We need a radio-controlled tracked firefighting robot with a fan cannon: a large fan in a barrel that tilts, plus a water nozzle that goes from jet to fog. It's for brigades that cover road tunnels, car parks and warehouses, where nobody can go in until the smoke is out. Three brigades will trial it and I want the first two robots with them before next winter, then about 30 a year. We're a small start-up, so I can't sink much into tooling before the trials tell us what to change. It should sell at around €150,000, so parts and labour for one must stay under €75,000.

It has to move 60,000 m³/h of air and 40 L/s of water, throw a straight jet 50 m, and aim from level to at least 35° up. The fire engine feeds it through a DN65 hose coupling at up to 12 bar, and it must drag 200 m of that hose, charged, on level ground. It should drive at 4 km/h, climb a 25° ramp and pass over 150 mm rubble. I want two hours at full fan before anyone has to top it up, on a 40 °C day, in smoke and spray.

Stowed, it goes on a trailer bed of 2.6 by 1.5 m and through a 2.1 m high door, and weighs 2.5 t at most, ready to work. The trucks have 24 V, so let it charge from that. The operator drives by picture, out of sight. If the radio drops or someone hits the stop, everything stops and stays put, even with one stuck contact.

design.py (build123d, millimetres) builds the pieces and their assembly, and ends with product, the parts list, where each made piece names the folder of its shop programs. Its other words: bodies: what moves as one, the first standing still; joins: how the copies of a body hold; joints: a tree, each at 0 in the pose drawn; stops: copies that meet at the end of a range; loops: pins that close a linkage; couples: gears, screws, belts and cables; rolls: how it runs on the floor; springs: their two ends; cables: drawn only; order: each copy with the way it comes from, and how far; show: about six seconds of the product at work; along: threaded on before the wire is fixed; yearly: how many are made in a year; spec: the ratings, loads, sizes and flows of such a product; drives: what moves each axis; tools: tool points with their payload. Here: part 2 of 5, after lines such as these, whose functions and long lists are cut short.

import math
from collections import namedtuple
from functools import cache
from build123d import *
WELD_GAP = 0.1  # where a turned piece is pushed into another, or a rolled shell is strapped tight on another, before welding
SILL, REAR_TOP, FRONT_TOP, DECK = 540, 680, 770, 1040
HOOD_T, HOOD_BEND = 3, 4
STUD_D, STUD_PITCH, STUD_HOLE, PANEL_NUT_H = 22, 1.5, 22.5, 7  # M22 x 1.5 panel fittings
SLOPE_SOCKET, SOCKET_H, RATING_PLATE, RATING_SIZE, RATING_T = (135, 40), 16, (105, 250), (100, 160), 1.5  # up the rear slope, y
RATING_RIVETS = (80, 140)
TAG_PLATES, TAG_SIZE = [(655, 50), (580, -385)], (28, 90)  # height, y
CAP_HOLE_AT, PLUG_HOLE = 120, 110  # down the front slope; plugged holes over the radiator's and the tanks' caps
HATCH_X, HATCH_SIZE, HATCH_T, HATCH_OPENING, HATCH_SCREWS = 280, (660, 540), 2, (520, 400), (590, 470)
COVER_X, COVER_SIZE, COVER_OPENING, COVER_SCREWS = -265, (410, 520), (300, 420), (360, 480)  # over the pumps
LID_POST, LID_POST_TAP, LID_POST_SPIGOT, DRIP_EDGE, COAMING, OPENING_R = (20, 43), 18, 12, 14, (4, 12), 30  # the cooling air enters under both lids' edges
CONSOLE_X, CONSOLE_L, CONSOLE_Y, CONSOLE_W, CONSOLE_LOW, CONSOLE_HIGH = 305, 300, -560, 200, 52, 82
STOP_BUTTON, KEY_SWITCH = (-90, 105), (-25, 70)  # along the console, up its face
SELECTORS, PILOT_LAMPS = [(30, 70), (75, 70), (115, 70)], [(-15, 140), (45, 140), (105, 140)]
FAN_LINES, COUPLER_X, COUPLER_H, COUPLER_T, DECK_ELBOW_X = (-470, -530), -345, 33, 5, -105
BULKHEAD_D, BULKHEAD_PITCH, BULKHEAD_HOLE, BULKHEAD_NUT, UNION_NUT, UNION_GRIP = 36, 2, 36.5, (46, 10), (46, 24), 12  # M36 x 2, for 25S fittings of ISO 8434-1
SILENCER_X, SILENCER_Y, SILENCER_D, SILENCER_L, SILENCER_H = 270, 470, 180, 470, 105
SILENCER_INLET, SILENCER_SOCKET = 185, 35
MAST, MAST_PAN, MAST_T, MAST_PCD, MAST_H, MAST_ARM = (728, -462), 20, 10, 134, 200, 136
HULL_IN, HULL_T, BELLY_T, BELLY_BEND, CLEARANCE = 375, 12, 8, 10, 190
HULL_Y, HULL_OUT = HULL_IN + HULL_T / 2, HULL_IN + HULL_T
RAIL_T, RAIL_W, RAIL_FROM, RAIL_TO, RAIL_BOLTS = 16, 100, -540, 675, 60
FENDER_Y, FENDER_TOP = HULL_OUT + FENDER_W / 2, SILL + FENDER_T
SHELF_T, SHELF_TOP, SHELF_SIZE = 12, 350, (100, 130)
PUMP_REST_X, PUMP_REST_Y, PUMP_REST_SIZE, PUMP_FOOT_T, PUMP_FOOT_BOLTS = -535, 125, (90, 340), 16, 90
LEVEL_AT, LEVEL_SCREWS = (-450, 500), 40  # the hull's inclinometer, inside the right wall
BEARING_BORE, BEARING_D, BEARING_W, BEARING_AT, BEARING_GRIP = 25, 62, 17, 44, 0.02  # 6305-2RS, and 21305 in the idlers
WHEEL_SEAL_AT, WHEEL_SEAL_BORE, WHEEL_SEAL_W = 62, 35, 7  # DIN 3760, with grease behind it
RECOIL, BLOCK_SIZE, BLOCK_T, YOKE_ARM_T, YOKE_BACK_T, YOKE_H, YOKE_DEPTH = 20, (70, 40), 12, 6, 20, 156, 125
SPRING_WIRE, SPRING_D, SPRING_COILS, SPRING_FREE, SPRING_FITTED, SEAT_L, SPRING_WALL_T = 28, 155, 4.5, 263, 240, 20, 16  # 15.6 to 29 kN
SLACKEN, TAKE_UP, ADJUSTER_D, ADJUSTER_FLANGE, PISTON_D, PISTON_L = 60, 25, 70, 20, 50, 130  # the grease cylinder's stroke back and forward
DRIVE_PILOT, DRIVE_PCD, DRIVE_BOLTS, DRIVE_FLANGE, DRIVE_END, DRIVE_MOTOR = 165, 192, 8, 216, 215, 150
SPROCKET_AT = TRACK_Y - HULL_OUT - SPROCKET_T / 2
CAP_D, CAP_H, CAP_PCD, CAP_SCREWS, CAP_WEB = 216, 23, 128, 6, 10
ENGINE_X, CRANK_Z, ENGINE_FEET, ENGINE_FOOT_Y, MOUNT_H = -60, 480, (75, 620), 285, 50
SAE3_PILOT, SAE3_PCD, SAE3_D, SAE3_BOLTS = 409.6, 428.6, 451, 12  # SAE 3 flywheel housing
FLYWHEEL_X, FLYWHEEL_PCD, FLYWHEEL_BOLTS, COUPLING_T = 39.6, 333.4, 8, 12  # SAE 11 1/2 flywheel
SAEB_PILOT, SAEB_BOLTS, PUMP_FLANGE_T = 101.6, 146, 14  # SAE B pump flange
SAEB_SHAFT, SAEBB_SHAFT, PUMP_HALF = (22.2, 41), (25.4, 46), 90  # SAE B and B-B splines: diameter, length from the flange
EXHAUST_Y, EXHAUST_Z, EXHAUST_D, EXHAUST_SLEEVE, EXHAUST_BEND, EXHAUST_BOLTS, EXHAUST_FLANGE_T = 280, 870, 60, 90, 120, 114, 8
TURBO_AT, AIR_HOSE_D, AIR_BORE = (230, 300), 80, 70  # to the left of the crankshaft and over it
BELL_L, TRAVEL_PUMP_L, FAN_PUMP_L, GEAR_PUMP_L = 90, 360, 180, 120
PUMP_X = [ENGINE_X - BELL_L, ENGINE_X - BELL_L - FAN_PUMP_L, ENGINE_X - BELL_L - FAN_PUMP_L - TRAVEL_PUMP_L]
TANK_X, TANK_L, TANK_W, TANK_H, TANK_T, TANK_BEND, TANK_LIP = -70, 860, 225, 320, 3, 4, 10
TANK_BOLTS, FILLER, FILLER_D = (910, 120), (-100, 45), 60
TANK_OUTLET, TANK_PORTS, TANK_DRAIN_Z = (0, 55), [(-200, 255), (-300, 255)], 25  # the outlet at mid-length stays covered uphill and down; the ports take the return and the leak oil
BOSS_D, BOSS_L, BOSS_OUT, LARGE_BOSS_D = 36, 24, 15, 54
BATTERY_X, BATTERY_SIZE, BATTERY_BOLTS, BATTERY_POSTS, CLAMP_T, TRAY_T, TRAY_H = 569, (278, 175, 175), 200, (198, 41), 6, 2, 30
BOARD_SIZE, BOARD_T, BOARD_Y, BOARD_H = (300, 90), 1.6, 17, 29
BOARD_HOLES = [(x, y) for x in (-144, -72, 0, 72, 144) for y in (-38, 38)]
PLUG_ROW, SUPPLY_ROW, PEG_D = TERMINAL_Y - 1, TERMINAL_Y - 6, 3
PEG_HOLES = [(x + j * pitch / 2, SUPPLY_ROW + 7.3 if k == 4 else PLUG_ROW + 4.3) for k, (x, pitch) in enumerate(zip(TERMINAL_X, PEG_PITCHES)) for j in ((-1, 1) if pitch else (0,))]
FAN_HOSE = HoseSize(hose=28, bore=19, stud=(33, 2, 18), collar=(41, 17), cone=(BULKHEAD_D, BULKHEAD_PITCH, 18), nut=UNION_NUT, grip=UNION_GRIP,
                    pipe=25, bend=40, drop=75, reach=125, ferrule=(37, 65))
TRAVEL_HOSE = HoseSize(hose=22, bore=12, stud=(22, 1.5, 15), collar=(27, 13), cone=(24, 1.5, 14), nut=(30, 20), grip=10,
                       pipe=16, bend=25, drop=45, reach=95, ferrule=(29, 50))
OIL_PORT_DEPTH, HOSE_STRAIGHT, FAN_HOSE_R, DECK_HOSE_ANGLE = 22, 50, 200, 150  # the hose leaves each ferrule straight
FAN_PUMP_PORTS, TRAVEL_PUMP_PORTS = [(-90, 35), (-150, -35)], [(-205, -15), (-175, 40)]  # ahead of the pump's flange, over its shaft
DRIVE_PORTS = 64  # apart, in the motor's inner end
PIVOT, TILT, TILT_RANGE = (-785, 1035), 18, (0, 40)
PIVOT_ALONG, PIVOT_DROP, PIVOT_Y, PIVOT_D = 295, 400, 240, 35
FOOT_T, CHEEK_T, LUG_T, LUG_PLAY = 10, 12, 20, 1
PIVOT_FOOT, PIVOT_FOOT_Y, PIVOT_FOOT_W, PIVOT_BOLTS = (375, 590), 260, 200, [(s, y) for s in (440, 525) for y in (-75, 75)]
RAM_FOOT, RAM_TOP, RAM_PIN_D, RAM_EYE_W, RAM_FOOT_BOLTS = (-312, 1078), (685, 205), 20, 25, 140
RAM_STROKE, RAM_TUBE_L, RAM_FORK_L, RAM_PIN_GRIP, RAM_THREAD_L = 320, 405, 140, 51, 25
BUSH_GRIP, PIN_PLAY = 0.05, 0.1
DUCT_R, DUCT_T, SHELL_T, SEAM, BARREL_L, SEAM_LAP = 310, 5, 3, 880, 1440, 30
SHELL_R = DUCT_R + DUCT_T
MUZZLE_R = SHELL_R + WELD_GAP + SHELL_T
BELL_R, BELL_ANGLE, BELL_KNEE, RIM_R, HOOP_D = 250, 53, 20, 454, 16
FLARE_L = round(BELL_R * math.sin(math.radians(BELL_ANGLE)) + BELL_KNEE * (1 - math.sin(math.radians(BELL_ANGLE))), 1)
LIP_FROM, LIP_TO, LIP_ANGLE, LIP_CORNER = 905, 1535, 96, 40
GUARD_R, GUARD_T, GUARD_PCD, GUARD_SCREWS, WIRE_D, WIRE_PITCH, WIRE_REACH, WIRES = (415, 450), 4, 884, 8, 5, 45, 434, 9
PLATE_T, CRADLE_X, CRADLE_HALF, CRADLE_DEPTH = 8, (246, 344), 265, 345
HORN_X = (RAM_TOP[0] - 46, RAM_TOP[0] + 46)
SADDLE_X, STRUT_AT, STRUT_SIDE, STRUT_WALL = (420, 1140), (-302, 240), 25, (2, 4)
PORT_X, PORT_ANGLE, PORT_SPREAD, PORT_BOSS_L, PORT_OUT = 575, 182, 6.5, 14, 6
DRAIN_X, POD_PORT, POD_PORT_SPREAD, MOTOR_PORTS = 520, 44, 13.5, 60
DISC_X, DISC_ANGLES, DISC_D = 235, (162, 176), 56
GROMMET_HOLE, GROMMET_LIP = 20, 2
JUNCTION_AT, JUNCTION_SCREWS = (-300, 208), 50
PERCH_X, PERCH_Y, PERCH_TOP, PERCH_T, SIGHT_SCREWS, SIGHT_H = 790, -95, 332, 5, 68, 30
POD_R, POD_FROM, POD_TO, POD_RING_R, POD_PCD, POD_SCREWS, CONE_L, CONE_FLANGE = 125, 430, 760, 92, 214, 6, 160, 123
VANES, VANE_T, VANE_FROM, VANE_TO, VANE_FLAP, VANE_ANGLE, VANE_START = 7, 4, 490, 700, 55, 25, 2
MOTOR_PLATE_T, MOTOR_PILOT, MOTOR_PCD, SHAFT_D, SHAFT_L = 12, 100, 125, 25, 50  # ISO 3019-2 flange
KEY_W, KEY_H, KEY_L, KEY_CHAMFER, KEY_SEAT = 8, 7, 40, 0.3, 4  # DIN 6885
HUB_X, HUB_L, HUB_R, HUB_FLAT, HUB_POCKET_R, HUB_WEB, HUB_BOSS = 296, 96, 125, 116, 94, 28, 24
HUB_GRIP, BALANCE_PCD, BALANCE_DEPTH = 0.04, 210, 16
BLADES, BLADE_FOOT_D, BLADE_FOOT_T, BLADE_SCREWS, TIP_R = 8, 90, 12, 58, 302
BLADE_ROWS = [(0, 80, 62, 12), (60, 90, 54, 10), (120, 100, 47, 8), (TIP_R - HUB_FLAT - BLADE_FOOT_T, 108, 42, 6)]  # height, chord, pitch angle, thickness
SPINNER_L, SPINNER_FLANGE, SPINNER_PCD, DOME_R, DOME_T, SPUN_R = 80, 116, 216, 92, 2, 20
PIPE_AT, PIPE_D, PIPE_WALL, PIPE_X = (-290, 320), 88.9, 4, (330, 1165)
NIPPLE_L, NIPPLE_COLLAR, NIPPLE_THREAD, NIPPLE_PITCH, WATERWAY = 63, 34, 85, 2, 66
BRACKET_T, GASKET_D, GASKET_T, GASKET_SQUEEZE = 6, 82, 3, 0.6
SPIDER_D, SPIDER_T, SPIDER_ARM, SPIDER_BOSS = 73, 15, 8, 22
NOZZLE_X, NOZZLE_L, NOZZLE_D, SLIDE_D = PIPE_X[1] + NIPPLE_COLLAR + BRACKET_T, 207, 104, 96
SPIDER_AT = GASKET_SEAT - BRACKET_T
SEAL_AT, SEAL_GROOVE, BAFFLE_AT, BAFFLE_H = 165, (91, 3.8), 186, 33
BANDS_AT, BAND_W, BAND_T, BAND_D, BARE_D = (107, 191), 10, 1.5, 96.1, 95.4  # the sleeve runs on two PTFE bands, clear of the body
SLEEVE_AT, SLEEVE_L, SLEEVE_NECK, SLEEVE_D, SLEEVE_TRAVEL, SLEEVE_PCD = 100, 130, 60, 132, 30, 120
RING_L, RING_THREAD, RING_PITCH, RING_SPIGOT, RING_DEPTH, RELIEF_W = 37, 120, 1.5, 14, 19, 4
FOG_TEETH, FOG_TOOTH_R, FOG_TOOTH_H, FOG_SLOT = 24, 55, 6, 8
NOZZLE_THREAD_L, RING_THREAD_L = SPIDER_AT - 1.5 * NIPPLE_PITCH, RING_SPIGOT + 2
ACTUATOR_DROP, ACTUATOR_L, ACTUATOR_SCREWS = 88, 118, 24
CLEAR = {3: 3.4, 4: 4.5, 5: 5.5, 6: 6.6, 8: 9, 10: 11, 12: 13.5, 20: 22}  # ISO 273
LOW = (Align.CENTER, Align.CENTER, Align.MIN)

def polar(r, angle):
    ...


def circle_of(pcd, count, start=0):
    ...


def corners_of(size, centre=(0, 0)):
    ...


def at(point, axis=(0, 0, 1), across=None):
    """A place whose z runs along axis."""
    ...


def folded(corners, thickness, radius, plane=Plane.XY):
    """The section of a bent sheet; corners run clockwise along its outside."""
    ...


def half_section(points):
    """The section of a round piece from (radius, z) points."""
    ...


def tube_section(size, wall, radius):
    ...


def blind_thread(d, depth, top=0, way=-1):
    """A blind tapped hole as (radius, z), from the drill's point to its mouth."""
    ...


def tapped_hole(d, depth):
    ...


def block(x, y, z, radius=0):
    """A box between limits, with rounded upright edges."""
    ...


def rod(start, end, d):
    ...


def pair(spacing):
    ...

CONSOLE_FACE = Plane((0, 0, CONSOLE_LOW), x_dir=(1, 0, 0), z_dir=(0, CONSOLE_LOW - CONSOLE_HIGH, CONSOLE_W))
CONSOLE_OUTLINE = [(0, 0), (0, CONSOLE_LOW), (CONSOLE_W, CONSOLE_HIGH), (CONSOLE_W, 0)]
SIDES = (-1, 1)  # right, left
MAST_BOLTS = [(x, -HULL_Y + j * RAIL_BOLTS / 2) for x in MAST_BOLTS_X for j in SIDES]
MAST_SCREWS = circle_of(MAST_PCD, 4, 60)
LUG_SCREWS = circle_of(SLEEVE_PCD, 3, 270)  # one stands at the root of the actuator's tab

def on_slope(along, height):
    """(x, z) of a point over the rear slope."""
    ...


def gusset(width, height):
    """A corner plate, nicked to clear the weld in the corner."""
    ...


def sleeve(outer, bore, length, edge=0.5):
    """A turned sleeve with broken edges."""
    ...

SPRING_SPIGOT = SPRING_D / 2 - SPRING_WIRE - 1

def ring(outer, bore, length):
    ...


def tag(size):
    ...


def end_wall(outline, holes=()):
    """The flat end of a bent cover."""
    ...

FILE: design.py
def make_console():
    with BuildPart() as part:
        extrude(folded(CONSOLE_OUTLINE, HOOD_T, HOOD_BEND, Plane.YZ), amount=CONSOLE_L / 2 - HOOD_T, both=True)
        with Locations(*[CONSOLE_FACE.location * Pos(p) for p in (STOP_BUTTON, KEY_SWITCH, *SELECTORS, *PILOT_LAMPS)]):
            Hole(STUD_HOLE / 2, HOOD_T)
    return part.part


def make_console_end():
    return end_wall(CONSOLE_OUTLINE)


def pan(length, width, top, thickness):
    """A plate with four flanges folded down to z = 0, open at the corners."""
    with BuildPart() as part:
        Box(length, width, top, align=LOW)
        fillet(part.edges().group_by(Axis.Z)[-1], 2 * thickness)
        offset(amount=-thickness, openings=part.faces().sort_by(Axis.Z)[0])
        with Locations(*corners_of((length, width))):
            Box(4 * thickness + 2, 4 * thickness + 2, top, align=LOW, mode=Mode.SUBTRACT)
    return part.part


def lid(size, screws):
    """A closed pan that sheds water and embers past the opening under it."""
    with BuildPart() as part:
        add(pan(*size, DRIP_EDGE, HATCH_T))
        with Locations(*[(*p, DRIP_EDGE) for p in corners_of(screws)]):
            Hole(CLEAR[8] / 2, HATCH_T)
    return part.part


def make_hatch():
    return lid(HATCH_SIZE, HATCH_SCREWS)


def make_pump_cover():
    return lid(COVER_SIZE, COVER_SCREWS)


def make_lid_post():
    """A spigot places it in the deck, where it is welded from below."""
    r, length, spigot = LID_POST[0] / 2, LID_POST[1], LID_POST_SPIGOT / 2
    with BuildPart() as part:
        revolve(half_section([(0, -HOOD_T), (spigot - 0.5, -HOOD_T), (spigot, 0.5 - HOOD_T), (spigot, 0), (r, 0), (r, length - 0.5), (r - 0.5, length), *blind_thread(8, LID_POST_TAP, length)[::-1]]), Axis.Z)
    return part.part


def coaming(opening):
    """A flat bar, bent round a deck opening and welded tight, that keeps the run-off out."""
    thickness, height = COAMING
    with BuildPart() as part:
        extrude(tube_section([side + 2 * thickness for side in opening], thickness, OPENING_R + thickness), amount=height)
    return part.part


def make_hatch_coaming():
    return coaming(HATCH_OPENING)


def make_cover_coaming():
    return coaming(COVER_OPENING)


def make_coupler_plate():
    spacing = FAN_LINES[0] - FAN_LINES[1]
    with BuildPart() as part:
        with BuildSketch():
            Rectangle(spacing + 60, COUPLER_H + 30, align=(Align.CENTER, Align.MIN))
            with Locations(*[(j * spacing / 2, COUPLER_H) for j in SIDES]):
                Circle(BULKHEAD_HOLE / 2, mode=Mode.SUBTRACT)
        extrude(amount=COUPLER_T / 2, both=True)
        fillet(part.edges().filter_by(Axis.Z).group_by(Axis.Y)[-1], 15)
    return part.part


def make_rating_plate():
    with BuildPart() as part:
        with BuildSketch():
            RectangleRounded(*RATING_SIZE, 6)
            with Locations(*corners_of(RATING_RIVETS)):
                Circle(4.2 / 2, mode=Mode.SUBTRACT)
        extrude(amount=RATING_T)
    return part.part


def make_tag_plate():
    return tag(TAG_SIZE)


MAST_HOLES = [(x - MAST[0], y - MAST[1]) for x, y in MAST_BOLTS]


def make_mast_plate():
    with BuildPart() as part:
        with BuildSketch():
            Polygon((-185, -10), (-40, -70), (40, 70), (-70, 135), (-185, 135), align=None)
            Circle(82)
            Circle(15, mode=Mode.SUBTRACT)
            with Locations(*MAST_HOLES):
                Circle(CLEAR[12] / 2, mode=Mode.SUBTRACT)
            with Locations(*MAST_SCREWS):
                Circle(6 / 2, mode=Mode.SUBTRACT)
        extrude(amount=MAST_T)
    return part.part


# ================================================================ tanks and battery clamps
def make_tank_wrap():
    """Bottom, outer side and top; the bottom runs on as two feet."""
    w = TANK_W / 2
    with BuildPart() as part:
        extrude(folded([(-w - 4, TANK_H), (w, TANK_H), (w, 0), (-w - 4, 0)], TANK_T, TANK_BEND, Plane.YZ), amount=TANK_L / 2 + TANK_LIP, both=True)
        with BuildSketch():
            RectangleRounded(TANK_BOLTS[0] + 30, TANK_BOLTS[1] + 40, 8)
            with Locations(*corners_of(TANK_BOLTS)):
                Circle(CLEAR[8] / 2, mode=Mode.SUBTRACT)
        extrude(amount=TANK_T)
        with Locations((*FILLER, TANK_H)):
            Hole(FILLER_D / 2 - 4, TANK_T)
    return part.part


TANK_LARGE_PORT, *TANK_SMALL_PORTS = [
    *[at((x, -TANK_W / 2, z), (0, -1, 0), (1, 0, 0)) for x, z in (TANK_OUTLET, *TANK_PORTS)],
    at((-TANK_L / 2, 0, TANK_DRAIN_Z), (-1, 0, 0), (0, 1, 0)),
]


def make_tank_back():
    """Inner side and both ends."""
    w, half = TANK_W / 2, TANK_L / 2
    with BuildPart() as part:
        extrude(folded([(half, w - TANK_T), (half, -w), (-half, -w), (-half, w - TANK_T)], TANK_T, TANK_BEND, Plane.XY.offset(TANK_T)), amount=TANK_H - 2 * TANK_T, dir=(0, 0, 1))
        fillet(part.edges().filter_by(Axis.X).group_by(Axis.Y)[-1], TANK_BEND + 0.5)
        with Locations(*TANK_SMALL_PORTS):
            Hole(BOSS_D / 2 + WELD_GAP, TANK_T)
        with Locations(TANK_LARGE_PORT):
            Hole(LARGE_BOSS_D / 2, TANK_T)
    return part.part


NECK_L, NECK_THREAD_L = DECK - 47 - FENDER_TOP - TANK_H, 16


def make_filler_neck():
    return sleeve(FILLER_D, FILLER_D - 10, NECK_L, 1)


def make_weld_boss():
    return sleeve(BOSS_D, STUD_D, BOSS_L, 1)


def make_outlet_boss():
    return sleeve(LARGE_BOSS_D - 2 * WELD_GAP, BULKHEAD_D, BOSS_L, 1)


def make_battery_tray():
    return pan(BATTERY_SIZE[0] + 2 * TRAY_T + 1, BATTERY_SIZE[1] + 2 * TRAY_T + 1, TRAY_H, TRAY_T)


def make_battery_clamp():
    with BuildPart() as part:
        with BuildSketch():
            RectangleRounded(36, BATTERY_BOLTS + 28, 8)
            with Locations(*[(0, j * BATTERY_BOLTS / 2) for j in SIDES]):
                Circle(CLEAR[8] / 2, mode=Mode.SUBTRACT)
        extrude(amount=CLAMP_T)
    return part.part


def make_controller_board():
    with BuildPart() as part:
        with BuildSketch():
            Rectangle(*BOARD_SIZE)
            with Locations(*BOARD_HOLES):
                Circle(3.2 / 2, mode=Mode.SUBTRACT)
            with Locations(*PEG_HOLES):
                Circle(PEG_D / 2, mode=Mode.SUBTRACT)
        extrude(amount=BOARD_T)
    return part.part


# ================================================================ tilt axis
def make_pivot_foot():
    with BuildPart() as part:
        with BuildSketch():
            with Locations((sum(PIVOT_FOOT) / 2, 0)):
                RectangleRounded(PIVOT_FOOT[1] - PIVOT_FOOT[0], PIVOT_FOOT_W, 10)
            with Locations(*PIVOT_BOLTS):
                Circle(CLEAR[12] / 2, mode=Mode.SUBTRACT)
        extrude(amount=FOOT_T)
    return part.part


def make_pivot_cheek():
    """About the pivot pin."""
    heel, toe, nose = [Vector(on_slope(s, FOOT_T + h)) - PIVOT for s, h in ((PIVOT_FOOT[0] + 8, 0), (PIVOT_FOOT[1] - 8, 0), (PIVOT_FOOT[1] - 8, 12))]
    with BuildPart() as part:
        with BuildSketch():
            Polygon(heel, toe, nose, polar(36, 85), polar(36, 215), align=None)
            Circle(36.5)
            Circle(PIVOT_D / 2, mode=Mode.SUBTRACT)
        extrude(amount=CHEEK_T / 2, both=True)
    return part.part


def make_pivot_gusset():
    return gusset(85, 92)


def make_ram_foot():
    with BuildPart() as part:
        with BuildSketch():
            RectangleRounded(RAM_FOOT_BOLTS + 40, RAIL_W, 10)
            with Locations(*corners_of((RAM_FOOT_BOLTS, RAIL_BOLTS))):
                Circle(CLEAR[12] / 2, mode=Mode.SUBTRACT)
        extrude(amount=FOOT_T)
    return part.part


def make_ram_cheek():
    height = RAM_FOOT[1] - DECK - FOOT_T
    with BuildPart() as part:
        with BuildSketch():
            Polygon((-45, -height), (45, -height), (45, 6 - height), polar(24, 40), polar(24, 140), (-45, 6 - height), align=None)
            Circle(24.5)
            Circle(RAM_PIN_D / 2, mode=Mode.SUBTRACT)
        extrude(amount=CHEEK_T / 2, both=True)
    return part.part


PIVOT_GRIP = LUG_T + 2 * LUG_PLAY + 2 * CHEEK_T
PIN_END_PLAY, KEEPER_T = 0.5, 4


def pin(d, grip, tap):
    """A headed pin; the washer and screw at its tip keep it in."""
    r, head, tip = (d - PIN_PLAY) / 2, d / 2 + 6, -grip - PIN_END_PLAY
    with BuildPart() as part:
        revolve(half_section([(0, 6), (head - 1, 6), (head, 5), (head, 0), (r, 0), (r, tip + 1), (r - 1, tip), *blind_thread(tap, 20, tip, 1)[::-1]]), Axis.Z)
    return part.part


def make_pivot_pin():
    return pin(PIVOT_D, PIVOT_GRIP, 8)


def make_ram_pin():
    return pin(RAM_PIN_D, RAM_PIN_GRIP, 8)


def make_large_keeper():
    return ring(PIVOT_D + 12, CLEAR[8], KEEPER_T)


def make_small_keeper():
    return ring(RAM_PIN_D + 12, CLEAR[8], KEEPER_T)


PIVOT_SEAT, RAM_SEAT = PIVOT_D + 7, RAM_PIN_D + 5


def make_pivot_bush():
    return sleeve(PIVOT_SEAT + BUSH_GRIP, PIVOT_D, LUG_T)


def make_ram_bush():
    return sleeve(RAM_SEAT + BUSH_GRIP, RAM_PIN_D, LUG_T)


# ================================================================ barrel: one weldment; round pieces stand on z, which runs toward the muzzle
def bell_line(depth):
    """The flare's profile at depth under its air side: throat, two points of the bell, two of the knee, rim."""
    bell, knee = Vector(DUCT_R + BELL_R, FLARE_L), Vector(DUCT_R + BELL_R, FLARE_L) + polar(BELL_R - BELL_KNEE, 180 + BELL_ANGLE)
    return [
        *[bell + polar(BELL_R - depth, 180 + part * BELL_ANGLE) for part in (0, 0.5, 1)],
        *[knee + polar(BELL_KNEE - depth, angle) for angle in (225 + BELL_ANGLE / 2, 270)],
        Vector(RIM_R, knee.Y - BELL_KNEE + depth),
    ]


def make_flare():
    air, back = bell_line(0), bell_line(SHELL_T)
    with BuildPart() as part:
        with BuildSketch(Plane.XZ):
            with BuildLine():
                for line in (air, back):
                    ThreePointArc(*line[:3])
                    ThreePointArc(*line[2:5])
                    Line(*line[4:])
                Line(air[0], back[0])
                Line(air[-1], back[-1])
            make_face()
        revolve(axis=Axis.Z)
        with Locations(*circle_of(GUARD_PCD, GUARD_SCREWS, 22.5)):
            Cylinder(CLEAR[6] / 2, 4 * SHELL_T, mode=Mode.SUBTRACT)
    return part.part


def make_rim_hoop():
    with BuildPart() as part:
        Torus(RIM_R + HOOP_D / 2, HOOP_D / 2)
    return part.part


def radial(radius, angle, z):
    """A place on a round wall, facing outward, with x toward the muzzle."""
    return at((*polar(radius, angle), z), (*polar(1, angle), 0), (0, 0, 1))


def shell(outer, thickness, start, end, holes=()):
    with BuildPart() as part:
        with BuildSketch(Plane.XY.offset(start)):
            Circle(outer)
            Circle(outer - thickness, mode=Mode.SUBTRACT)
        extrude(amount=end - start)
        for angle, z, d in holes:
            with Locations(radial(outer + thickness, angle, z)):
                Hole(d / 2, 3 * thickness)
    return part.part


PORT_ANGLES = [PORT_ANGLE + j * PORT_SPREAD for j in SIDES]
SHELL_HOLES = [*[(angle, PORT_X, LARGE_BOSS_D) for angle in PORT_ANGLES], (PORT_ANGLE, DRAIN_X, GROMMET_HOLE)]
POD_HOLES = [*[(PORT_ANGLE + j * POD_PORT_SPREAD, PORT_X, POD_PORT) for j in SIDES], (PORT_ANGLE, DRAIN_X, GROMMET_HOLE)]


def make_fan_shell():
    return shell(SHELL_R, DUCT_T, FLARE_L, SEAM + SEAM_LAP, SHELL_HOLES)


def make_port_boss():
    """Gives a bulkhead elbow and its nut flat faces on the round shell."""
    return sleeve(LARGE_BOSS_D - 2 * WELD_GAP, BULKHEAD_HOLE, PORT_BOSS_L, 1)


def make_muzzle_shell():
    return shell(MUZZLE_R, SHELL_T, SEAM, BARREL_L)


def make_lip():
    with BuildPart() as part:
        with BuildSketch(Plane((0, 0, 0), x_dir=(*polar(1, 270 - LIP_ANGLE / 2), 0), z_dir=(*polar(1, 180 - LIP_ANGLE / 2), 0))), Locations((MUZZLE_R, LIP_FROM)):
            Rectangle(SHELL_T, LIP_TO - LIP_FROM, align=(Align.MIN, Align.MIN))
        revolve(axis=Axis.Z, revolution_arc=LIP_ANGLE)
        fillet(part.edges().group_by(Axis.Z)[-1].filter_by(GeomType.LINE), LIP_CORNER)
    return part.part


def make_pod():
    """Holds the fan motor; each oil pipe has its own hole."""
    return shell(POD_R, DUCT_T, POD_FROM, POD_TO, POD_HOLES)

def make_pod_ring():
    with BuildPart() as part:
        with BuildSketch():
            Circle(POD_R - DUCT_T - WELD_GAP)
            Circle(POD_RING_R, mode=Mode.SUBTRACT)
            with Locations(*circle_of(POD_PCD, POD_SCREWS)):
                Circle(8 / 2, mode=Mode.SUBTRACT)
        extrude(amount=PLATE_T)
    return part.part


def dome_profile(length):
    return [(0, length), (35, length), (DOME_R, 30), (DOME_R, DOME_T)]


def dome(length, flange, holes, d):
    """A spun cone on a screwed flange."""
    with BuildPart() as part:
        revolve(folded(dome_profile(length), DOME_T, SPUN_R, Plane.XZ), Axis.Z)
        revolve(half_section([(DOME_R - DOME_T, 0), (flange, 0), (flange, DOME_T), (DOME_R - DOME_T, DOME_T)]), Axis.Z)
        corners = part.edges().filter_by(GeomType.CIRCLE).filter_by(lambda e: e.radius < DOME_R + 1 and e.arc_center.Z < DOME_T + 1).sort_by(SortBy.RADIUS)
        fillet(corners[-1], 2 * DOME_T)
        fillet(corners[0], 3 * DOME_T)
        with Locations(*holes):
            Cylinder(CLEAR[d] / 2, DOME_T, align=LOW, mode=Mode.SUBTRACT)
    return part.part


def make_tail_cone():
    """Comes off for the spanner on the motor's oil pipes."""
    return dome(CONE_L, CONE_FLANGE, circle_of(POD_PCD, POD_SCREWS), 8)


def make_vane():
    """x toward the muzzle, z outward; the leading flap meets the swirl."""
    flap = polar(VANE_FLAP, 180 - VANE_ANGLE)
    with BuildPart() as part:
        outline = [(VANE_TO, -VANE_T / 2), (VANE_FROM, -VANE_T / 2), (VANE_FROM + flap[0], flap[1] - VANE_T / 2)]
        extrude(folded(outline, VANE_T, 2 * VANE_T, Plane.XY.offset(POD_R)), amount=DUCT_R - POD_R - WELD_GAP, dir=(0, 0, 1))
        add(block((VANE_FROM - 2 * VANE_FLAP, VANE_FROM + 15), (-VANE_FLAP, VANE_FLAP), (DUCT_R - 4, DUCT_R)), mode=Mode.SUBTRACT)
    return part.part


def make_cradle():
    with BuildPart() as part:
        with BuildSketch():
            Polygon((-CRADLE_HALF, -180), (-CRADLE_HALF, -CRADLE_DEPTH), (CRADLE_HALF, -CRADLE_DEPTH), (CRADLE_HALF, -180), (230, -156), (-230, -156), align=None)
            Circle(SHELL_R, mode=Mode.SUBTRACT)
            with Locations(*[(j * LEVEL_SCREWS / 2, 16 - CRADLE_DEPTH) for j in SIDES]):
                Circle(5 / 2, mode=Mode.SUBTRACT)
        extrude(amount=PLATE_T / 2, both=True)
    return part.part


def make_pivot_lug():
    half = (CRADLE_X[1] - CRADLE_X[0] - PLATE_T) / 2
    knee, top = PIVOT_DROP - CRADLE_DEPTH, PIVOT_DROP - 225
    with BuildPart() as part:
        with BuildSketch():
            Polygon((-40, 0), (40, 0), (half, knee), (half, top), (-half, top), (-half, knee), align=None)
            Circle(40)
            Circle(PIVOT_SEAT / 2, mode=Mode.SUBTRACT)
        extrude(amount=LUG_T / 2, both=True)
    return part.part


def saddle(outline, shell_radius, pipe=True, holes=()):
    """A plate that stands across the barrel's right side."""
    with BuildPart() as part:
        with BuildSketch():
            Polygon(*outline, align=None)
            Circle(shell_radius, mode=Mode.SUBTRACT)
            if pipe:
                with Locations(PIPE_AT):
                    Circle(PIPE_D / 2, mode=Mode.SUBTRACT)
            for point in holes:
                with Locations(point):
                    Circle(5 / 2, mode=Mode.SUBTRACT)
        extrude(amount=PLATE_T / 2, both=True)
    return part.part


HORN_OUT = -HULL_Y - LUG_T / 2 - 6
HORN_FOOT = [(HORN_OUT, RAM_TOP[1] + 35), (HORN_OUT, RAM_TOP[1] - 30), polar(DUCT_R - 5, 156), polar(DUCT_R - 5, 118)]
SADDLE_OUTLINE = [(-262, 312), (-326, 304), (-326, 222), polar(DUCT_R - 5, 143), polar(DUCT_R - 5, 125)]
JUNCTION_HOLES = [(JUNCTION_AT[0] + j * JUNCTION_SCREWS / 2, JUNCTION_AT[1]) for j in SIDES]


def make_pipe_horn():
    return saddle([(-262, 312), (-326, 304), *HORN_FOOT], SHELL_R, holes=JUNCTION_HOLES)


def make_plain_horn():
    return saddle(HORN_FOOT, SHELL_R, pipe=False)


def make_rear_saddle():
    return saddle(SADDLE_OUTLINE, SHELL_R)


def make_front_saddle():
    return saddle(SADDLE_OUTLINE, MUZZLE_R)


def make_ram_lug():
    with BuildPart() as part:
        with BuildSketch():
            Rectangle(HORN_X[1] - HORN_X[0] - PLATE_T, 56)
            Circle(RAM_SEAT / 2, mode=Mode.SUBTRACT)
        extrude(amount=LUG_T / 2, both=True)
    return part.part


STRUT_L = SADDLE_X[1] - HORN_X[1] - PLATE_T


def make_pipe_strut():
    with BuildPart() as part:
        extrude(tube_section((STRUT_SIDE, STRUT_SIDE), *STRUT_WALL), amount=STRUT_L)
    return part.part


PERCH_FOOT, SIGHT_Y = math.sqrt(SHELL_R**2 - PERCH_Y**2), PERCH_Y - 55


def make_sight_perch():
    with BuildPart() as part:
        extrude(folded([(SIGHT_Y - 45, PERCH_TOP), (PERCH_Y, PERCH_TOP), (PERCH_Y, PERCH_FOOT)], PERCH_T, PERCH_T + 1, Plane.YZ), amount=40, both=True)
        with Locations(*[(0, SIGHT_Y + j * SIGHT_SCREWS / 2, PERCH_TOP) for j in SIDES]):
            Hole(5 / 2, PERCH_T)
    return part.part


# ---------------------------------------------------------------- guard
def make_guard_ring():
    with BuildPart() as part:
        with BuildSketch():
            Circle(GUARD_R[1])
            Circle(GUARD_R[0], mode=Mode.SUBTRACT)
            with Locations(*circle_of(GUARD_PCD, GUARD_SCREWS, 22.5)):
                Circle(CLEAR[6] / 2, mode=Mode.SUBTRACT)
        extrude(amount=GUARD_T)
    return part.part


WIRE_OFFSETS = [(k + 0.5) * WIRE_PITCH for k in range(WIRES)]
WIRE_LENGTHS = [2 * int(math.sqrt(WIRE_REACH**2 - (offset + WIRE_D / 2) ** 2)) for offset in WIRE_OFFSETS]


def make_guard_wire(k):
    """The k-th wire from the middle of the mesh."""
    with BuildPart() as part:
        Cylinder(WIRE_D / 2, WIRE_LENGTHS[k])
    return part.part


# ---------------------------------------------------------------- fan
def make_motor_plate():
    with BuildPart() as part:
        with BuildSketch():
            Circle(POD_R)
            Circle(MOTOR_PILOT / 2, mode=Mode.SUBTRACT)
            with Locations(*circle_of(MOTOR_PCD, 4, 45)):
                Circle(CLEAR[10] / 2, mode=Mode.SUBTRACT)
            with Locations(*circle_of(POD_PCD, POD_SCREWS)):
                Circle(CLEAR[8] / 2, mode=Mode.SUBTRACT)
        extrude(amount=MOTOR_PLATE_T)
    return part.part


BLADE_AXES = [k * 360 / BLADES for k in range(BLADES)]
BLADE_HOLES = [polar(BLADE_SCREWS / 2, angle - BLADE_ROWS[0][2]) for angle in (0, 180)]
HUB_FLOOR, HUB_END, KEYWAY_TO = HUB_L - HUB_WEB, HUB_L + HUB_BOSS, SHAFT_D / 2 + 3.3
PULLER_HOLES = circle_of(140, 4, 45)
BLADE_SEATS = [radial(HUB_FLAT, angle, HUB_L / 2) for angle in BLADE_AXES]


BALANCE_SEATS = [at((*p, z), (0, 0, way)) for z, way in ((0, -1), (HUB_L, 1)) for p in circle_of(BALANCE_PCD, BLADES)]
BALANCE_DRAWN = BALANCE_SEATS[1], BALANCE_SEATS[BLADES + 2]  # each impeller gets the screws that it needs; one is drawn in each ring


def make_fan_hub():
    """Shrunk on the motor's shaft; set screws in the two rings of holes balance the impeller."""
    bore = (SHAFT_D - HUB_GRIP) / 2
    with BuildPart() as part:
        revolve(half_section([(bore, HUB_FLOOR), (HUB_POCKET_R - 4, HUB_FLOOR), (HUB_POCKET_R, HUB_FLOOR - 4), (HUB_POCKET_R, 0), (HUB_R, 0), (HUB_R, HUB_L),
                              (35, HUB_L), (35, HUB_END - 1), (34, HUB_END), (bore + 0.5, HUB_END), (bore, HUB_END - 0.5)]), Axis.Z)
        with Locations(*BLADE_SEATS):
            Box(2 * HUB_L, HUB_R, HUB_R, align=LOW, mode=Mode.SUBTRACT)
        with Locations(*[seat * Pos(p) for seat in BLADE_SEATS for p in BLADE_HOLES]):
            add(tapped_hole(8, 17), mode=Mode.SUBTRACT)
        with Locations(*[at((*p, 0), (0, 0, -1)) for p in circle_of(SPINNER_PCD, 4, 22.5)]):
            add(tapped_hole(6, 12), mode=Mode.SUBTRACT)
        with Locations(*BALANCE_SEATS):
            add(tapped_hole(8, BALANCE_DEPTH), mode=Mode.SUBTRACT)
        with Locations(*[(*p, HUB_L) for p in PULLER_HOLES]):
            Hole(8 / 2, HUB_WEB)
        add(block((0, KEYWAY_TO), (-KEY_W / 2, KEY_W / 2), (HUB_FLOOR, HUB_END)), mode=Mode.SUBTRACT)
    return part.part


def camber_line(chord, angle):
    """Seven points from leading to trailing edge, each with its normal; x runs with the air."""
    along, across = Vector(polar(1, 90 - angle)), Vector(polar(1, 180 - angle))
    return [(along * (u * chord / 2) + across * (0.05 * chord * (0.5 - u * u)), across) for u in (-1, -0.8, -0.45, 0, 0.45, 0.8, 1)]


def aerofoil(height, chord, angle, thickness):
    fullness = (0, 0.75, 1, 0.92, 0.6, 0.25, 0)
    faces = [[p + n * (way * (1 + f * (thickness / 2 - 1))) for (p, n), f in zip(camber_line(chord, angle), fullness)] for way in (1, -1)]
    with BuildSketch(Plane.XY.offset(BLADE_FOOT_T + height)) as section:
        with BuildLine():
            for face in faces:
                Spline(*face)
            Line(faces[0][0], faces[1][0])
            Line(faces[0][-1], faces[1][-1])
        make_face()
    return section.sketch


def blade_casting():
    with BuildPart() as part:
        Cylinder(BLADE_FOOT_D / 2, BLADE_FOOT_T, align=LOW)
        loft([aerofoil(*row) for row in BLADE_ROWS])
        fillet(part.faces().filter_by(Plane.XY).sort_by(Axis.Z)[1].inner_wires()[0].edges(), 3)
    return part.part


def make_fan_blade():
    with BuildPart() as part:
        add(blade_casting())
        with Locations(*[(*p, BLADE_FOOT_T) for p in BLADE_HOLES]):
            CounterSinkHole(CLEAR[8] / 2, 18 / 2, BLADE_FOOT_T, 90)
    return part.part


def make_spinner():
    return dome(SPINNER_L, SPINNER_FLANGE, circle_of(SPINNER_PCD, 4, -22.5), 6)


# ================================================================ water pipe and nozzle; z runs with the water
def make_water_pipe():
    return ring(PIPE_D, PIPE_D - 2 * PIPE_WALL, PIPE_X[1] - PIPE_X[0])


def make_pipe_nipple():
    """Welded to both ends of the pipe; M85 x 2 takes the coupling or the nozzle."""
    r, thread, bore, collar = PIPE_D / 2, NIPPLE_THREAD / 2, WATERWAY / 2, NIPPLE_COLLAR
    with BuildPart() as part:
        revolve(half_section([(r - PIPE_WALL, 0), (r, 0), (r, collar - 10), (49, collar - 10), (49, collar), (thread - 1.5, collar), (thread - 1.5, collar + RELIEF_W),
                              (thread, collar + RELIEF_W), (thread, NIPPLE_L - 2), (thread - 2, NIPPLE_L), (bore, NIPPLE_L), (bore, 20)]), Axis.Z)
    return part.part


BODY_GROOVES = sorted([(SEAL_AT, *SEAL_GROOVE), *[(z, BAND_D - 2 * BAND_T, BAND_W + 0.2) for z in BANDS_AT]])  # place, diameter, width


def make_nozzle_body():
    r, slide, bore, thread = NOZZLE_D / 2, BARE_D / 2, WATERWAY / 2, NIPPLE_THREAD / 2
    shoulder, core = SPIDER_AT + SPIDER_T, (NIPPLE_THREAD - NIPPLE_PITCH) / 2
    grooves = [p for z, d, w in BODY_GROOVES for p in ((slide, z - w / 2), (d / 2, z - w / 2), (d / 2, z + w / 2), (slide, z + w / 2))]
    with BuildPart() as part:
        revolve(half_section([(thread, 0), (r - 1, 0), (r, 1), (r, SLEEVE_AT - SLEEVE_TRAVEL - 4), (slide, SLEEVE_AT - SLEEVE_TRAVEL - 0.5), *grooves,
                              (slide, NOZZLE_L - 2), (slide - 1, NOZZLE_L), (bore + 12, NOZZLE_L), (bore, NOZZLE_L - 12), (bore, shoulder),
                              (SPIDER_D / 2, shoulder), (SPIDER_D / 2, SPIDER_AT), (core, SPIDER_AT), (core, NOZZLE_THREAD_L), (thread, NOZZLE_THREAD_L)]), Axis.Z)
    return part.part


def make_spider():
    """Its four tips carry the water's push on the baffle, 4 kN at 12 bar, into the body's shoulder."""
    with BuildPart() as part:
        with BuildSketch():
            Rectangle(SPIDER_D, SPIDER_ARM)
            Rectangle(SPIDER_ARM, SPIDER_D)
            Circle(SPIDER_BOSS / 2)
            Circle(SPIDER_D / 2 - 0.2, mode=Mode.INTERSECT)
        extrude(amount=SPIDER_T)
        Hole(CLEAR[8] / 2)
    return part.part


STEM_L = BAFFLE_AT - SPIDER_AT - SPIDER_T


def make_baffle_stem():
    with BuildPart() as part:
        revolve(half_section([*blind_thread(8, 20, 0, 1), (8.5, 0), (9, 0.5), (9, STEM_L - 0.5), (8.5, STEM_L), *blind_thread(8, 20, STEM_L)[::-1]]), Axis.Z)
    return part.part


def make_baffle():
    """Its cone leaves a ring gap of 1,100 mm2: 41 L/s at 8 bar."""
    with BuildPart() as part:
        revolve(half_section([(CLEAR[8] / 2, 0), (16, 0), (41, 25), (41, BAFFLE_H - 1), (40, BAFFLE_H), (CLEAR[8] / 2, BAFFLE_H)]), Axis.Z)
    return part.part


SLEEVE_GROOVES = (78, 92, 106)


def make_nozzle_sleeve():
    """Its lip carries the bore on past the ring's thread relief, so that the jet leaves clean."""
    bore, r, thread, spigot = SLIDE_D / 2 + 0.1, SLEEVE_D / 2, RING_THREAD / 2, SLEEVE_L - RING_SPIGOT
    lip = spigot + RING_DEPTH - 0.2
    grooves = [p for z in SLEEVE_GROOVES for p in ((r, z), (r - 2, z), (r - 2, z + 4), (r, z + 4))]
    with BuildPart() as part:
        revolve(half_section([(bore, 2), (bore + 1, 0), (54, 0), (55, 1), (55, SLEEVE_NECK), (r, SLEEVE_NECK), *grooves, (r, spigot), (thread - 1.2, spigot),
                              (thread - 1.2, spigot + RELIEF_W), (thread, spigot + RELIEF_W), (thread, SLEEVE_L - 1), (thread - 1, SLEEVE_L),
                              (bore + 4, SLEEVE_L), (bore + 4, lip), (bore, lip)]), Axis.Z)
        with Locations(*[at((*p, SLEEVE_NECK), (0, 0, -1)) for p in LUG_SCREWS]):
            add(tapped_hole(4, 9), mode=Mode.SUBTRACT)
    return part.part


FOG_SLOT_ANGLES = [k * 360 / FOG_TEETH for k in range(FOG_TEETH)]


def make_nozzle_ring():
    """With the sleeve drawn back, the sheet opens along the flared mouth: the slots let it out as a wide cone, and the teeth break it up and fill the cone's core."""
    r, thread, core, bore = SLEEVE_D / 2, RING_THREAD / 2, (RING_THREAD - RING_PITCH) / 2, SLIDE_D / 2 + 1
    floor = RING_L - FOG_TOOTH_H
    with BuildPart() as part:
        revolve(half_section([(thread, 0), (r, 0), (r, floor), (r - 3, RING_L), (FOG_TOOTH_R + 1, RING_L), (FOG_TOOTH_R, floor), (bore, floor + bore - FOG_TOOTH_R), (bore, RING_DEPTH),
                              (core, RING_DEPTH), (core, RING_THREAD_L), (thread, RING_THREAD_L)]), Axis.Z)
        with Locations((0, 0, floor)), PolarLocations(FOG_TOOTH_R + 5, FOG_TEETH):
            Box(20, FOG_SLOT, FOG_TOOTH_H, align=LOW, mode=Mode.SUBTRACT)
    return part.part


def collar_plate(outer, bore, holes):
    """A ring with a tab that reaches down to the actuator."""
    with BuildPart() as part:
        with BuildSketch():
            Circle(outer / 2)
            with Locations((0, -ACTUATOR_DROP / 2)):
                SlotCenterToCenter(ACTUATOR_DROP, 42, rotation=90)
            Circle(bore / 2, mode=Mode.SUBTRACT)
            for point, d in holes:
                with Locations(point):
                    Circle(d / 2, mode=Mode.SUBTRACT)
        extrude(amount=BRACKET_T)
    return part.part


ACTUATOR_HOLES = [(j * ACTUATOR_SCREWS / 2, -ACTUATOR_DROP) for j in SIDES]


def make_actuator_bracket():
    return collar_plate(NOZZLE_D + 4, NIPPLE_THREAD + 0.6, [(p, CLEAR[5]) for p in ACTUATOR_HOLES])


def make_sleeve_lug():
    return collar_plate(SLEEVE_D, 110.6, [((0, -ACTUATOR_DROP), CLEAR[6]), *[(p, CLEAR[4]) for p in LUG_SCREWS]])


# ================================================================ standard parts
HEXAGON = {6: (10, 4, 5.2), 8: (13, 5.3, 6.8), 10: (16, 6.4, 8.4), 12: (18, 7.5, 10.8), 20: (30, 12.5, 18)}  # across flats, head, nut
SOCKET = {3: (5.5, 2.5), 4: (7, 3), 5: (8.5, 4), 6: (10, 5), 8: (13, 6), 10: (16, 8), 12: (18, 10)}  # head, key
BUTTON = {6: (10.5, 3.3, 4), 8: (14, 4.4, 5), 10: (17.5, 5.5, 6)}  # head, height, key


def hexagon(flats, z=0):
    with BuildSketch(Plane.XY.offset(z)) as section:
        RegularPolygon(flats / 2, 6, major_radius=False)
    return section.sketch


@cache
def screw(name):
    """ISO 4017, 4026, 4762, 7380 or 10642, by its name."""
    norm, size = name.split()[:2]
    d, length = map(int, size[1:].split("x"))
    with BuildPart() as part:
        revolve(half_section([(0, 0), (0, -length), (d / 2 - 0.5, -length), (d / 2, 0.5 - length), (d / 2, 0)]), Axis.Z)
        if norm == "ISO4017":
            extrude(hexagon(HEXAGON[d][0]), amount=HEXAGON[d][1])
        elif norm == "ISO4026":
            extrude(hexagon(d / 2), amount=-d / 2, mode=Mode.SUBTRACT)
        elif norm == "ISO4762":
            Cylinder(SOCKET[d][0] / 2, d, align=LOW)
            extrude(hexagon(SOCKET[d][1], d), amount=-d / 2, mode=Mode.SUBTRACT)
        elif norm == "ISO7380":
            head, height, key = BUTTON[d]
            revolve(half_section([(0, 0), (head / 2, 0), (head / 2, 0.15 * height), (0.45 * head, 0.4 * height), (0.22 * head + 1, 0.9 * height), (0.22 * head, height), (0, height)]), Axis.Z)
            extrude(hexagon(key, height), amount=-0.6 * height, mode=Mode.SUBTRACT)
        else:
            revolve(half_section([(0, 0), (0, -0.62 * d), (d / 2, -0.62 * d), (1.12 * d, 0)]), Axis.Z)
            extrude(hexagon(BUTTON[d][2]), amount=-0.4 * d, mode=Mode.SUBTRACT)
    return part.part


@cache
def nut(d, flats=None, height=None):
    with BuildPart() as part:
        extrude(hexagon(flats or HEXAGON[d][0]), amount=height or HEXAGON[d][2])
        Hole(d / 2)
    return part.part


def turned(points):
    with BuildPart() as part:
        revolve(half_section(points), Axis.Z)
    return part.part


def make_rivet():
    grip = RATING_T + HOOD_T
    return turned([(0, 2.4), (2, 1.9), (3.5, 0), (2, 0), (2, -grip), (3.5, -grip), (2, -grip - 1.9), (0, -grip - 2.4)])


def make_key():
    with BuildPart() as part:
        with BuildSketch():
            SlotOverall(KEY_L, KEY_W)
        extrude(amount=KEY_H)
        chamfer(part.faces().filter_by(Plane.XY).edges(), KEY_CHAMFER)
    return part.part


def grommet(panel, bore, outer):
    """Its groove takes a panel that lies under z = 0."""
    with BuildPart() as part:
        with Locations((0, 0, GROMMET_LIP / 2), (0, 0, -panel - GROMMET_LIP / 2)):
            Cylinder(outer / 2, GROMMET_LIP)
        fillet(part.edges().filter_by(GeomType.CIRCLE), 0.4 * GROMMET_LIP)
        with Locations((0, 0, -panel / 2)):
            Cylinder(GROMMET_HOLE / 2, panel)
        Hole(bore / 2)
    return part.part


def make_gasket():
    """Drawn free about the middle of its gap, in which it is squeezed by a fifth."""
    with BuildPart() as part:
        with BuildSketch():
            Circle(GASKET_D / 2)
            Circle(WATERWAY / 2, mode=Mode.SUBTRACT)
        extrude(amount=GASKET_T / 2, both=True)
    return part.part


def bearing_ring(face, side):
    """Either ring of the bearing, parted round its balls or rollers; side is 1 for the outer."""
    play, middle = 0.05 * side, BEARING_W / 2
    parting = [(18 + play, 0), (18 + play, middle - 5 - play), (26 + play, middle - 5 - play)]
    return turned([(face / 2, 0), *parting, *[(r, BEARING_W - z) for r, z in reversed(parting)], (face / 2, BEARING_W)])


def make_earth_lug():
    with BuildPart() as part:
        add([block((-8, 14), (-8, 8), (0, 2), 4), rod((12, 0, 6.5), (34, 0, 6.5), 12)])
        Hole(8.4 / 2)
    return part.part


def make_o_ring():
    with BuildPart() as part:
        Torus(47, 1.5)
    return part.part


def make_guide_band():
    return ring(BAND_D, BAND_D - 2 * BAND_T, BAND_W)


def make_wheel_seal():
    """Its dust lip lies toward +z."""
    r, b, w = (BEARING_D - BEARING_GRIP) / 2, WHEEL_SEAL_BORE / 2, WHEEL_SEAL_W
    return turned([(r, 0), (r, w), (b, w), (b, w - 0.6), (b + 1.5, w - 2), (b, 2), (b + 1.6, 0.4), (b + 2.5, 0.4), (b + 2.5, w - 2), (r - 3.5, w - 2), (r - 3.5, 0)])


def make_tank_plug():
    with BuildPart() as part:
        revolve(half_section([(0, -14), (STUD_D / 2 - 1, -14), (STUD_D / 2, -13), (STUD_D / 2, 0), (13.5, 0), (13.5, 4), (0, 4)]), Axis.Z)
        extrude(hexagon(10, 4), amount=-7.5, mode=Mode.SUBTRACT)
    return part.part


def make_deck_plug():
    r = PLUG_HOLE / 2
    return turned([(0, 0), (r - 4, 0), (r - 4, -HOOD_T - 4), (r - 1, -HOOD_T - 4), (r + 1, -HOOD_T), (r, -HOOD_T), (r, 0), (r + 5, 0), (r + 4, 2), (0, 2)])


def make_barrel_reflector():
    """A disc of film, as it lies on the shell; z runs outward and x along the barrel."""
    with BuildPart() as part:
        add(rod((-DISC_D, 0, -SHELL_R), (DISC_D, 0, -SHELL_R), 2 * (SHELL_R + 1)))
        add(rod((-DISC_D, 0, -SHELL_R), (DISC_D, 0, -SHELL_R), 2 * SHELL_R), mode=Mode.SUBTRACT)
        Cylinder(DISC_D / 2, 10, mode=Mode.INTERSECT)
    return part.part


# ================================================================ bought units
DRIVE_SEATS = [at((*p, -DRIVE_MOTOR), (0, 0, -1)) for p in pair(DRIVE_PORTS)]


def make_drive_motor():
    """The travel drive's fixed part: piston motor with brake, valve block and flange; z runs outward from the hull."""
    with BuildPart() as part:
        revolve(half_section([(0, 50 - DRIVE_MOTOR), (66, 50 - DRIVE_MOTOR), (72, -HULL_T - 4), (DRIVE_PILOT / 2, -HULL_T - 2), (DRIVE_PILOT / 2, 0), (DRIVE_FLANGE / 2, 0),
                              (DRIVE_FLANGE / 2, 22), (85, 22), (85, 50), (60, 50), (60, 150), (0, 150)]), Axis.Z)
        add(block((-58, 58), (-55, 55), (-DRIVE_MOTOR, 50 - DRIVE_MOTOR), 12))
        with Locations(*circle_of(DRIVE_PCD, DRIVE_BOLTS)):
            Cylinder(12 / 2, 22, align=LOW, mode=Mode.SUBTRACT)
        with Locations(*DRIVE_SEATS):
            Hole(TRAVEL_HOSE.stud[0] / 2, OIL_PORT_DEPTH)
    return part.part


def make_drive_hub():
    """The travel drive's planetary hub; the plug in its cover pulls the sun gear out of mesh for towing."""
    flange = SPROCKET_AT - 20
    with BuildPart() as part:
        revolve(half_section([(60.05, 50.1), (90, 50.1), (90, flange), (DRIVE_FLANGE / 2, flange), (DRIVE_FLANGE / 2, SPROCKET_AT), (DRIVE_PILOT / 2, SPROCKET_AT),
                              (DRIVE_PILOT / 2, DRIVE_END - 2), (DRIVE_PILOT / 2 - 2, DRIVE_END), (0, DRIVE_END), (0, 150.1), (60.05, 150.1)]), Axis.Z)
        with Locations(*[(*p, flange) for p in circle_of(DRIVE_PCD, DRIVE_BOLTS)]):
            Cylinder(10 / 2, 20, align=LOW, mode=Mode.SUBTRACT)
        with Locations(*[(*p, DRIVE_END) for p in circle_of(CAP_PCD, CAP_SCREWS)]):
            Hole(8 / 2, 18)
        extrude(hexagon(12, DRIVE_END), amount=-10, mode=Mode.SUBTRACT)
    return part.part


ADJUSTER_END = SPRING_FITTED + ADJUSTER_FLANGE


def make_grease_cylinder():
    """Lies inside the recoil spring, which bears on its flange; z runs forward from the spring wall, where its tail stops the recoil."""
    r, bore, floor = ADJUSTER_D / 2, PISTON_D / 2 + 0.05, ADJUSTER_END - PISTON_L
    with BuildPart() as part:
        revolve(half_section([(0, RECOIL + 60), (10, RECOIL + 60), (10, RECOIL), (r - 1, RECOIL), (r, RECOIL + 1), (r, SPRING_FITTED - SEAT_L), (SPRING_SPIGOT - 3, SPRING_FITTED - SEAT_L),
                              (SPRING_SPIGOT, SPRING_FITTED - SEAT_L + 3), (SPRING_SPIGOT, SPRING_FITTED), (SPRING_D / 2, SPRING_FITTED), (SPRING_D / 2, ADJUSTER_END),
                              (bore, ADJUSTER_END), (bore, floor), (0, floor)]), Axis.Z)
        with Locations(GREASE_PORT):
            Hole(12 / 2, 16)
    return part.part


GREASE_PORT = at((SPRING_D / 2, 0, SPRING_FITTED + ADJUSTER_FLANGE / 2), (1, 0, 0), (0, 1, 0))


def make_grease_piston():
    """Its stud screws into the yoke, whose back is at z = 0."""
    r = PISTON_D / 2
    return turned([(0, -PISTON_L), (r - 1, -PISTON_L), (r, 1 - PISTON_L), (r, 0), (10, 0), (10, YOKE_BACK_T - 2), (0, YOKE_BACK_T - 2)])


def make_grease_valve():
    """Grease pumped in tightens the track; one turn of the hexagon lets it out."""
    with BuildPart() as part:
        revolve(half_section([(0, -12), (6, -12), (6, 0), (4, 0), (4, 20), (2.4, 22), (3.25, 25), (2, 28), (0, 28)]), Axis.Z)
        extrude(hexagon(17), amount=18)
    return part.part


FOOT_Z = SHELF_TOP + MOUNT_H - CRANK_Z
EXHAUST_X = SILENCER_X + SILENCER_INLET
EXHAUST_PORT = at((EXHAUST_X - ENGINE_X, EXHAUST_Y, EXHAUST_Z - CRANK_Z), (0, 1, 0), (1, 0, 0))


def exhaust_flange(thickness, holes):
    with BuildPart() as part:
        with BuildSketch():
            Circle(EXHAUST_D / 2 + 13)
            SlotCenterToCenter(EXHAUST_BOLTS, 24)
            with Locations(*pair(EXHAUST_BOLTS)):
                Circle(holes / 2, mode=Mode.SUBTRACT)
        extrude(amount=thickness)
    return part.part


def make_engine():
    """Four-cylinder turbo diesel; the origin is the middle of its flywheel housing's face."""
    with BuildPart() as part:
        add(rod((0, 0, 0), (110, 0, 0), SAE3_D))
        add(block((108, 680), (-150, 150), (-110, 300), 20))  # crankcase
        add(block((115, 670), (-125, 125), (300, 400), 20))  # head
        add(block((125, 655), (-85, 85), (400, 470), 40))  # rocker cover
        add([block((330, 490), (-130, 130), (-255, -110), 30), block((115, 660), (-125, 125), (-175, -110), 30)])  # sump
        add([block((150, 640), (side * 120, side * 185), (310, 370), 25) for side in SIDES])  # manifolds
        add([rod((start, *TURBO_AT), (end, *TURBO_AT), d) for start, end, d in ((340, 400, 130), (395, 445, 70), (440, 550, 120))])  # turbocharger
        x, y, z = EXHAUST_PORT.position
        add([block((x - 37, x + 37), (180, 244), (300, z + 37), 14), rod((x, 230, z), (x, y - 12, z), EXHAUST_D + 8), EXHAUST_PORT * Pos(0, 0, -14) * exhaust_flange(14, 8)])  # its outlet
        add([rod((105, 195, 40), (330, 195, 40), 110), rod((560, 208, 130), (690, 208, 130), 130)])  # starter, alternator
        add(block((380, 600), (-240, -148), (100, 220), 15))  # injection pump
        add([block((410, 590), (-270, -110), (380, 405), 15), *[rod((x, -235, 262), (x, -235, 380), 90) for x in (450, 548)]])  # oil filter and water separator, behind the right panel
        for x, y in ((140, 105), (645, -105)):  # lifting eyes
            add(at((x, y - 5, 420), (0, 1, 0)) * ring(56, 28, 10))
        add([block((600, 660), (-225, -120), (345, 395), 10), block((600, 660), (-225, -148), (-45, 5), 10)])  # coolant outlet and inlet
        add([rod((678, 0, 0), (715, 0, 0), 160), rod((678, 0, 180), (770, 0, 180), 120)])  # pulley, fan hub
        with Locations(*[at((755, 0, 180), (0, *polar(1, k * 360 / 7)), (1, 0, 0)) * Rot(0, 0, 65) * Pos(0, 0, 50) for k in range(7)]):
            Box(80, 4, 160, align=LOW)
        for x in ENGINE_FEET:
            add(block((x - 45, x + 45), (-322, 322), (FOOT_Z, FOOT_Z + 16), 20))
            add([rod((x, side * ENGINE_FOOT_Y, FOOT_Z), (x, side * ENGINE_FOOT_Y, FOOT_Z + 16), CLEAR[12]) for side in SIDES], mode=Mode.SUBTRACT)
        add(rod((0, 0, 0), (FLYWHEEL_X, 0, 0), SAE3_PILOT), mode=Mode.SUBTRACT)
        add([rod((FLYWHEEL_X, *p), (FLYWHEEL_X + 18, *p), 10) for p in circle_of(FLYWHEEL_PCD, FLYWHEEL_BOLTS)], mode=Mode.SUBTRACT)
        add([rod((0, *p), (22, *p), 10) for p in circle_of(SAE3_PCD, SAE3_BOLTS, 15)], mode=Mode.SUBTRACT)
    return part.part


def make_engine_mount():
    return turned([(0, -20), (6, -20), (6, 0), (37.5, 0), (37.5, 3), (33, MOUNT_H / 2), (37.5, MOUNT_H - 3), (37.5, MOUNT_H), (6, MOUNT_H), (6, MOUNT_H - 18), (0, MOUNT_H - 18)])


PUMP_HOLES = [(j * SAEB_BOLTS / 2, 0) for j in SIDES]


def make_bell_housing():
    """z runs toward the engine, here and in the pumps."""
    pilot = SAE3_PILOT / 2 - 0.05
    with BuildPart() as part:
        revolve(half_section([(190, 6), (pilot, 6), (pilot, 0), (SAE3_D / 2, 0), (SAE3_D / 2, -12), (198, -12), (100, 12 - BELL_L), (95, -BELL_L), (SAEB_PILOT / 2, -BELL_L),
                              (SAEB_PILOT / 2, 25 - BELL_L), (95, 25 - BELL_L), (190, -5)]), Axis.Z)
        with Locations(*circle_of(SAE3_PCD, SAE3_BOLTS, 15)):
            Hole(CLEAR[10] / 2, 12)
        with Locations(*[(*p, -BELL_L) for p in PUMP_HOLES]):
            Cylinder(12 / 2, 22, align=LOW, mode=Mode.SUBTRACT)
    return part.part


def make_flywheel_coupling():
    back, bore, end = FLYWHEEL_X - COUPLING_T, SAEBB_SHAFT[0] / 2, 12 - BELL_L
    with BuildPart() as part:
        revolve(half_section([(0, FLYWHEEL_X), (176, FLYWHEEL_X), (176, back), (150, back), (70, 8), (35, -10), (35, end), (bore, end), (bore, -40), (0, -40)]), Axis.Z)
        with Locations(*circle_of(FLYWHEEL_PCD, FLYWHEEL_BOLTS)):
            Hole(CLEAR[10] / 2)
    return part.part

def pump(length, half, shaft, controls=()):
    """SAE B flange and splined shaft in front; a pump with controls has the same pad behind for the next."""
    with BuildPart() as part:
        with BuildSketch():
            Circle(62)
            SlotCenterToCenter(SAEB_BOLTS, 34)
            with Locations(*PUMP_HOLES):
                Circle(CLEAR[12] / 2, mode=Mode.SUBTRACT)
        extrude(amount=-PUMP_FLANGE_T)
        add([rod((0, 0, 0), (0, 0, 9), SAEB_PILOT - 0.1), rod((0, 0, 9), (0, 0, shaft[1]), shaft[0] - 0.1), rod((0, 0, -PUMP_FLANGE_T), (0, 0, -60), 104)])
        add(block((-half, half), (-half + 5, half - 5), (-length, -60), 22))
        for z in controls:
            add([block((-45, 45), (half - 6, half + 40), (z - 35, z + 35)), rod((-85, half + 20, z), (85, half + 20, z), 36)])
        if controls:
            add([rod((0, 0, -length), (0, 0, 10 - length), SAEB_PILOT), rod((0, 0, -length), (0, 0, SAEB_SHAFT[1] + 3 - length), SAEB_SHAFT[0]),
                 *[rod((*p, -length), (*p, 22 - length), 12) for p in PUMP_HOLES]], mode=Mode.SUBTRACT)
    return part.part


PUMP_PADS = [(x, 5 - PUMP_HALF, PUMP_REST_X - PUMP_X[1]) for x, _ in pair(PUMP_FOOT_BOLTS)]
TRAVEL_PUMP_SEATS = [at((side * PUMP_HALF, y, z), (side, 0, 0)) for side in SIDES for z, y in TRAVEL_PUMP_PORTS]
FAN_PUMP_SEATS = [at((-PUMP_HALF, y, z), (-1, 0, 0)) for z, y in FAN_PUMP_PORTS]


def make_travel_pump():
    with BuildPart() as part:
        add(pump(TRAVEL_PUMP_L, PUMP_HALF, SAEB_SHAFT, (-125, -280)))
        with Locations(*[at(p, (0, -1, 0)) for p in PUMP_PADS]):
            Hole(12 / 2, 22)
        with Locations(*TRAVEL_PUMP_SEATS):
            Hole(TRAVEL_HOSE.stud[0] / 2, OIL_PORT_DEPTH)
    return part.part


def make_fan_pump():
    with BuildPart() as part:
        add(pump(FAN_PUMP_L, PUMP_HALF, SAEBB_SHAFT, (-120,)))
        with Locations(*FAN_PUMP_SEATS):
            Hole(FAN_HOSE.stud[0] / 2, OIL_PORT_DEPTH)
    return part.part


def make_gear_pump():
    return pump(GEAR_PUMP_L, 52, SAEB_SHAFT)
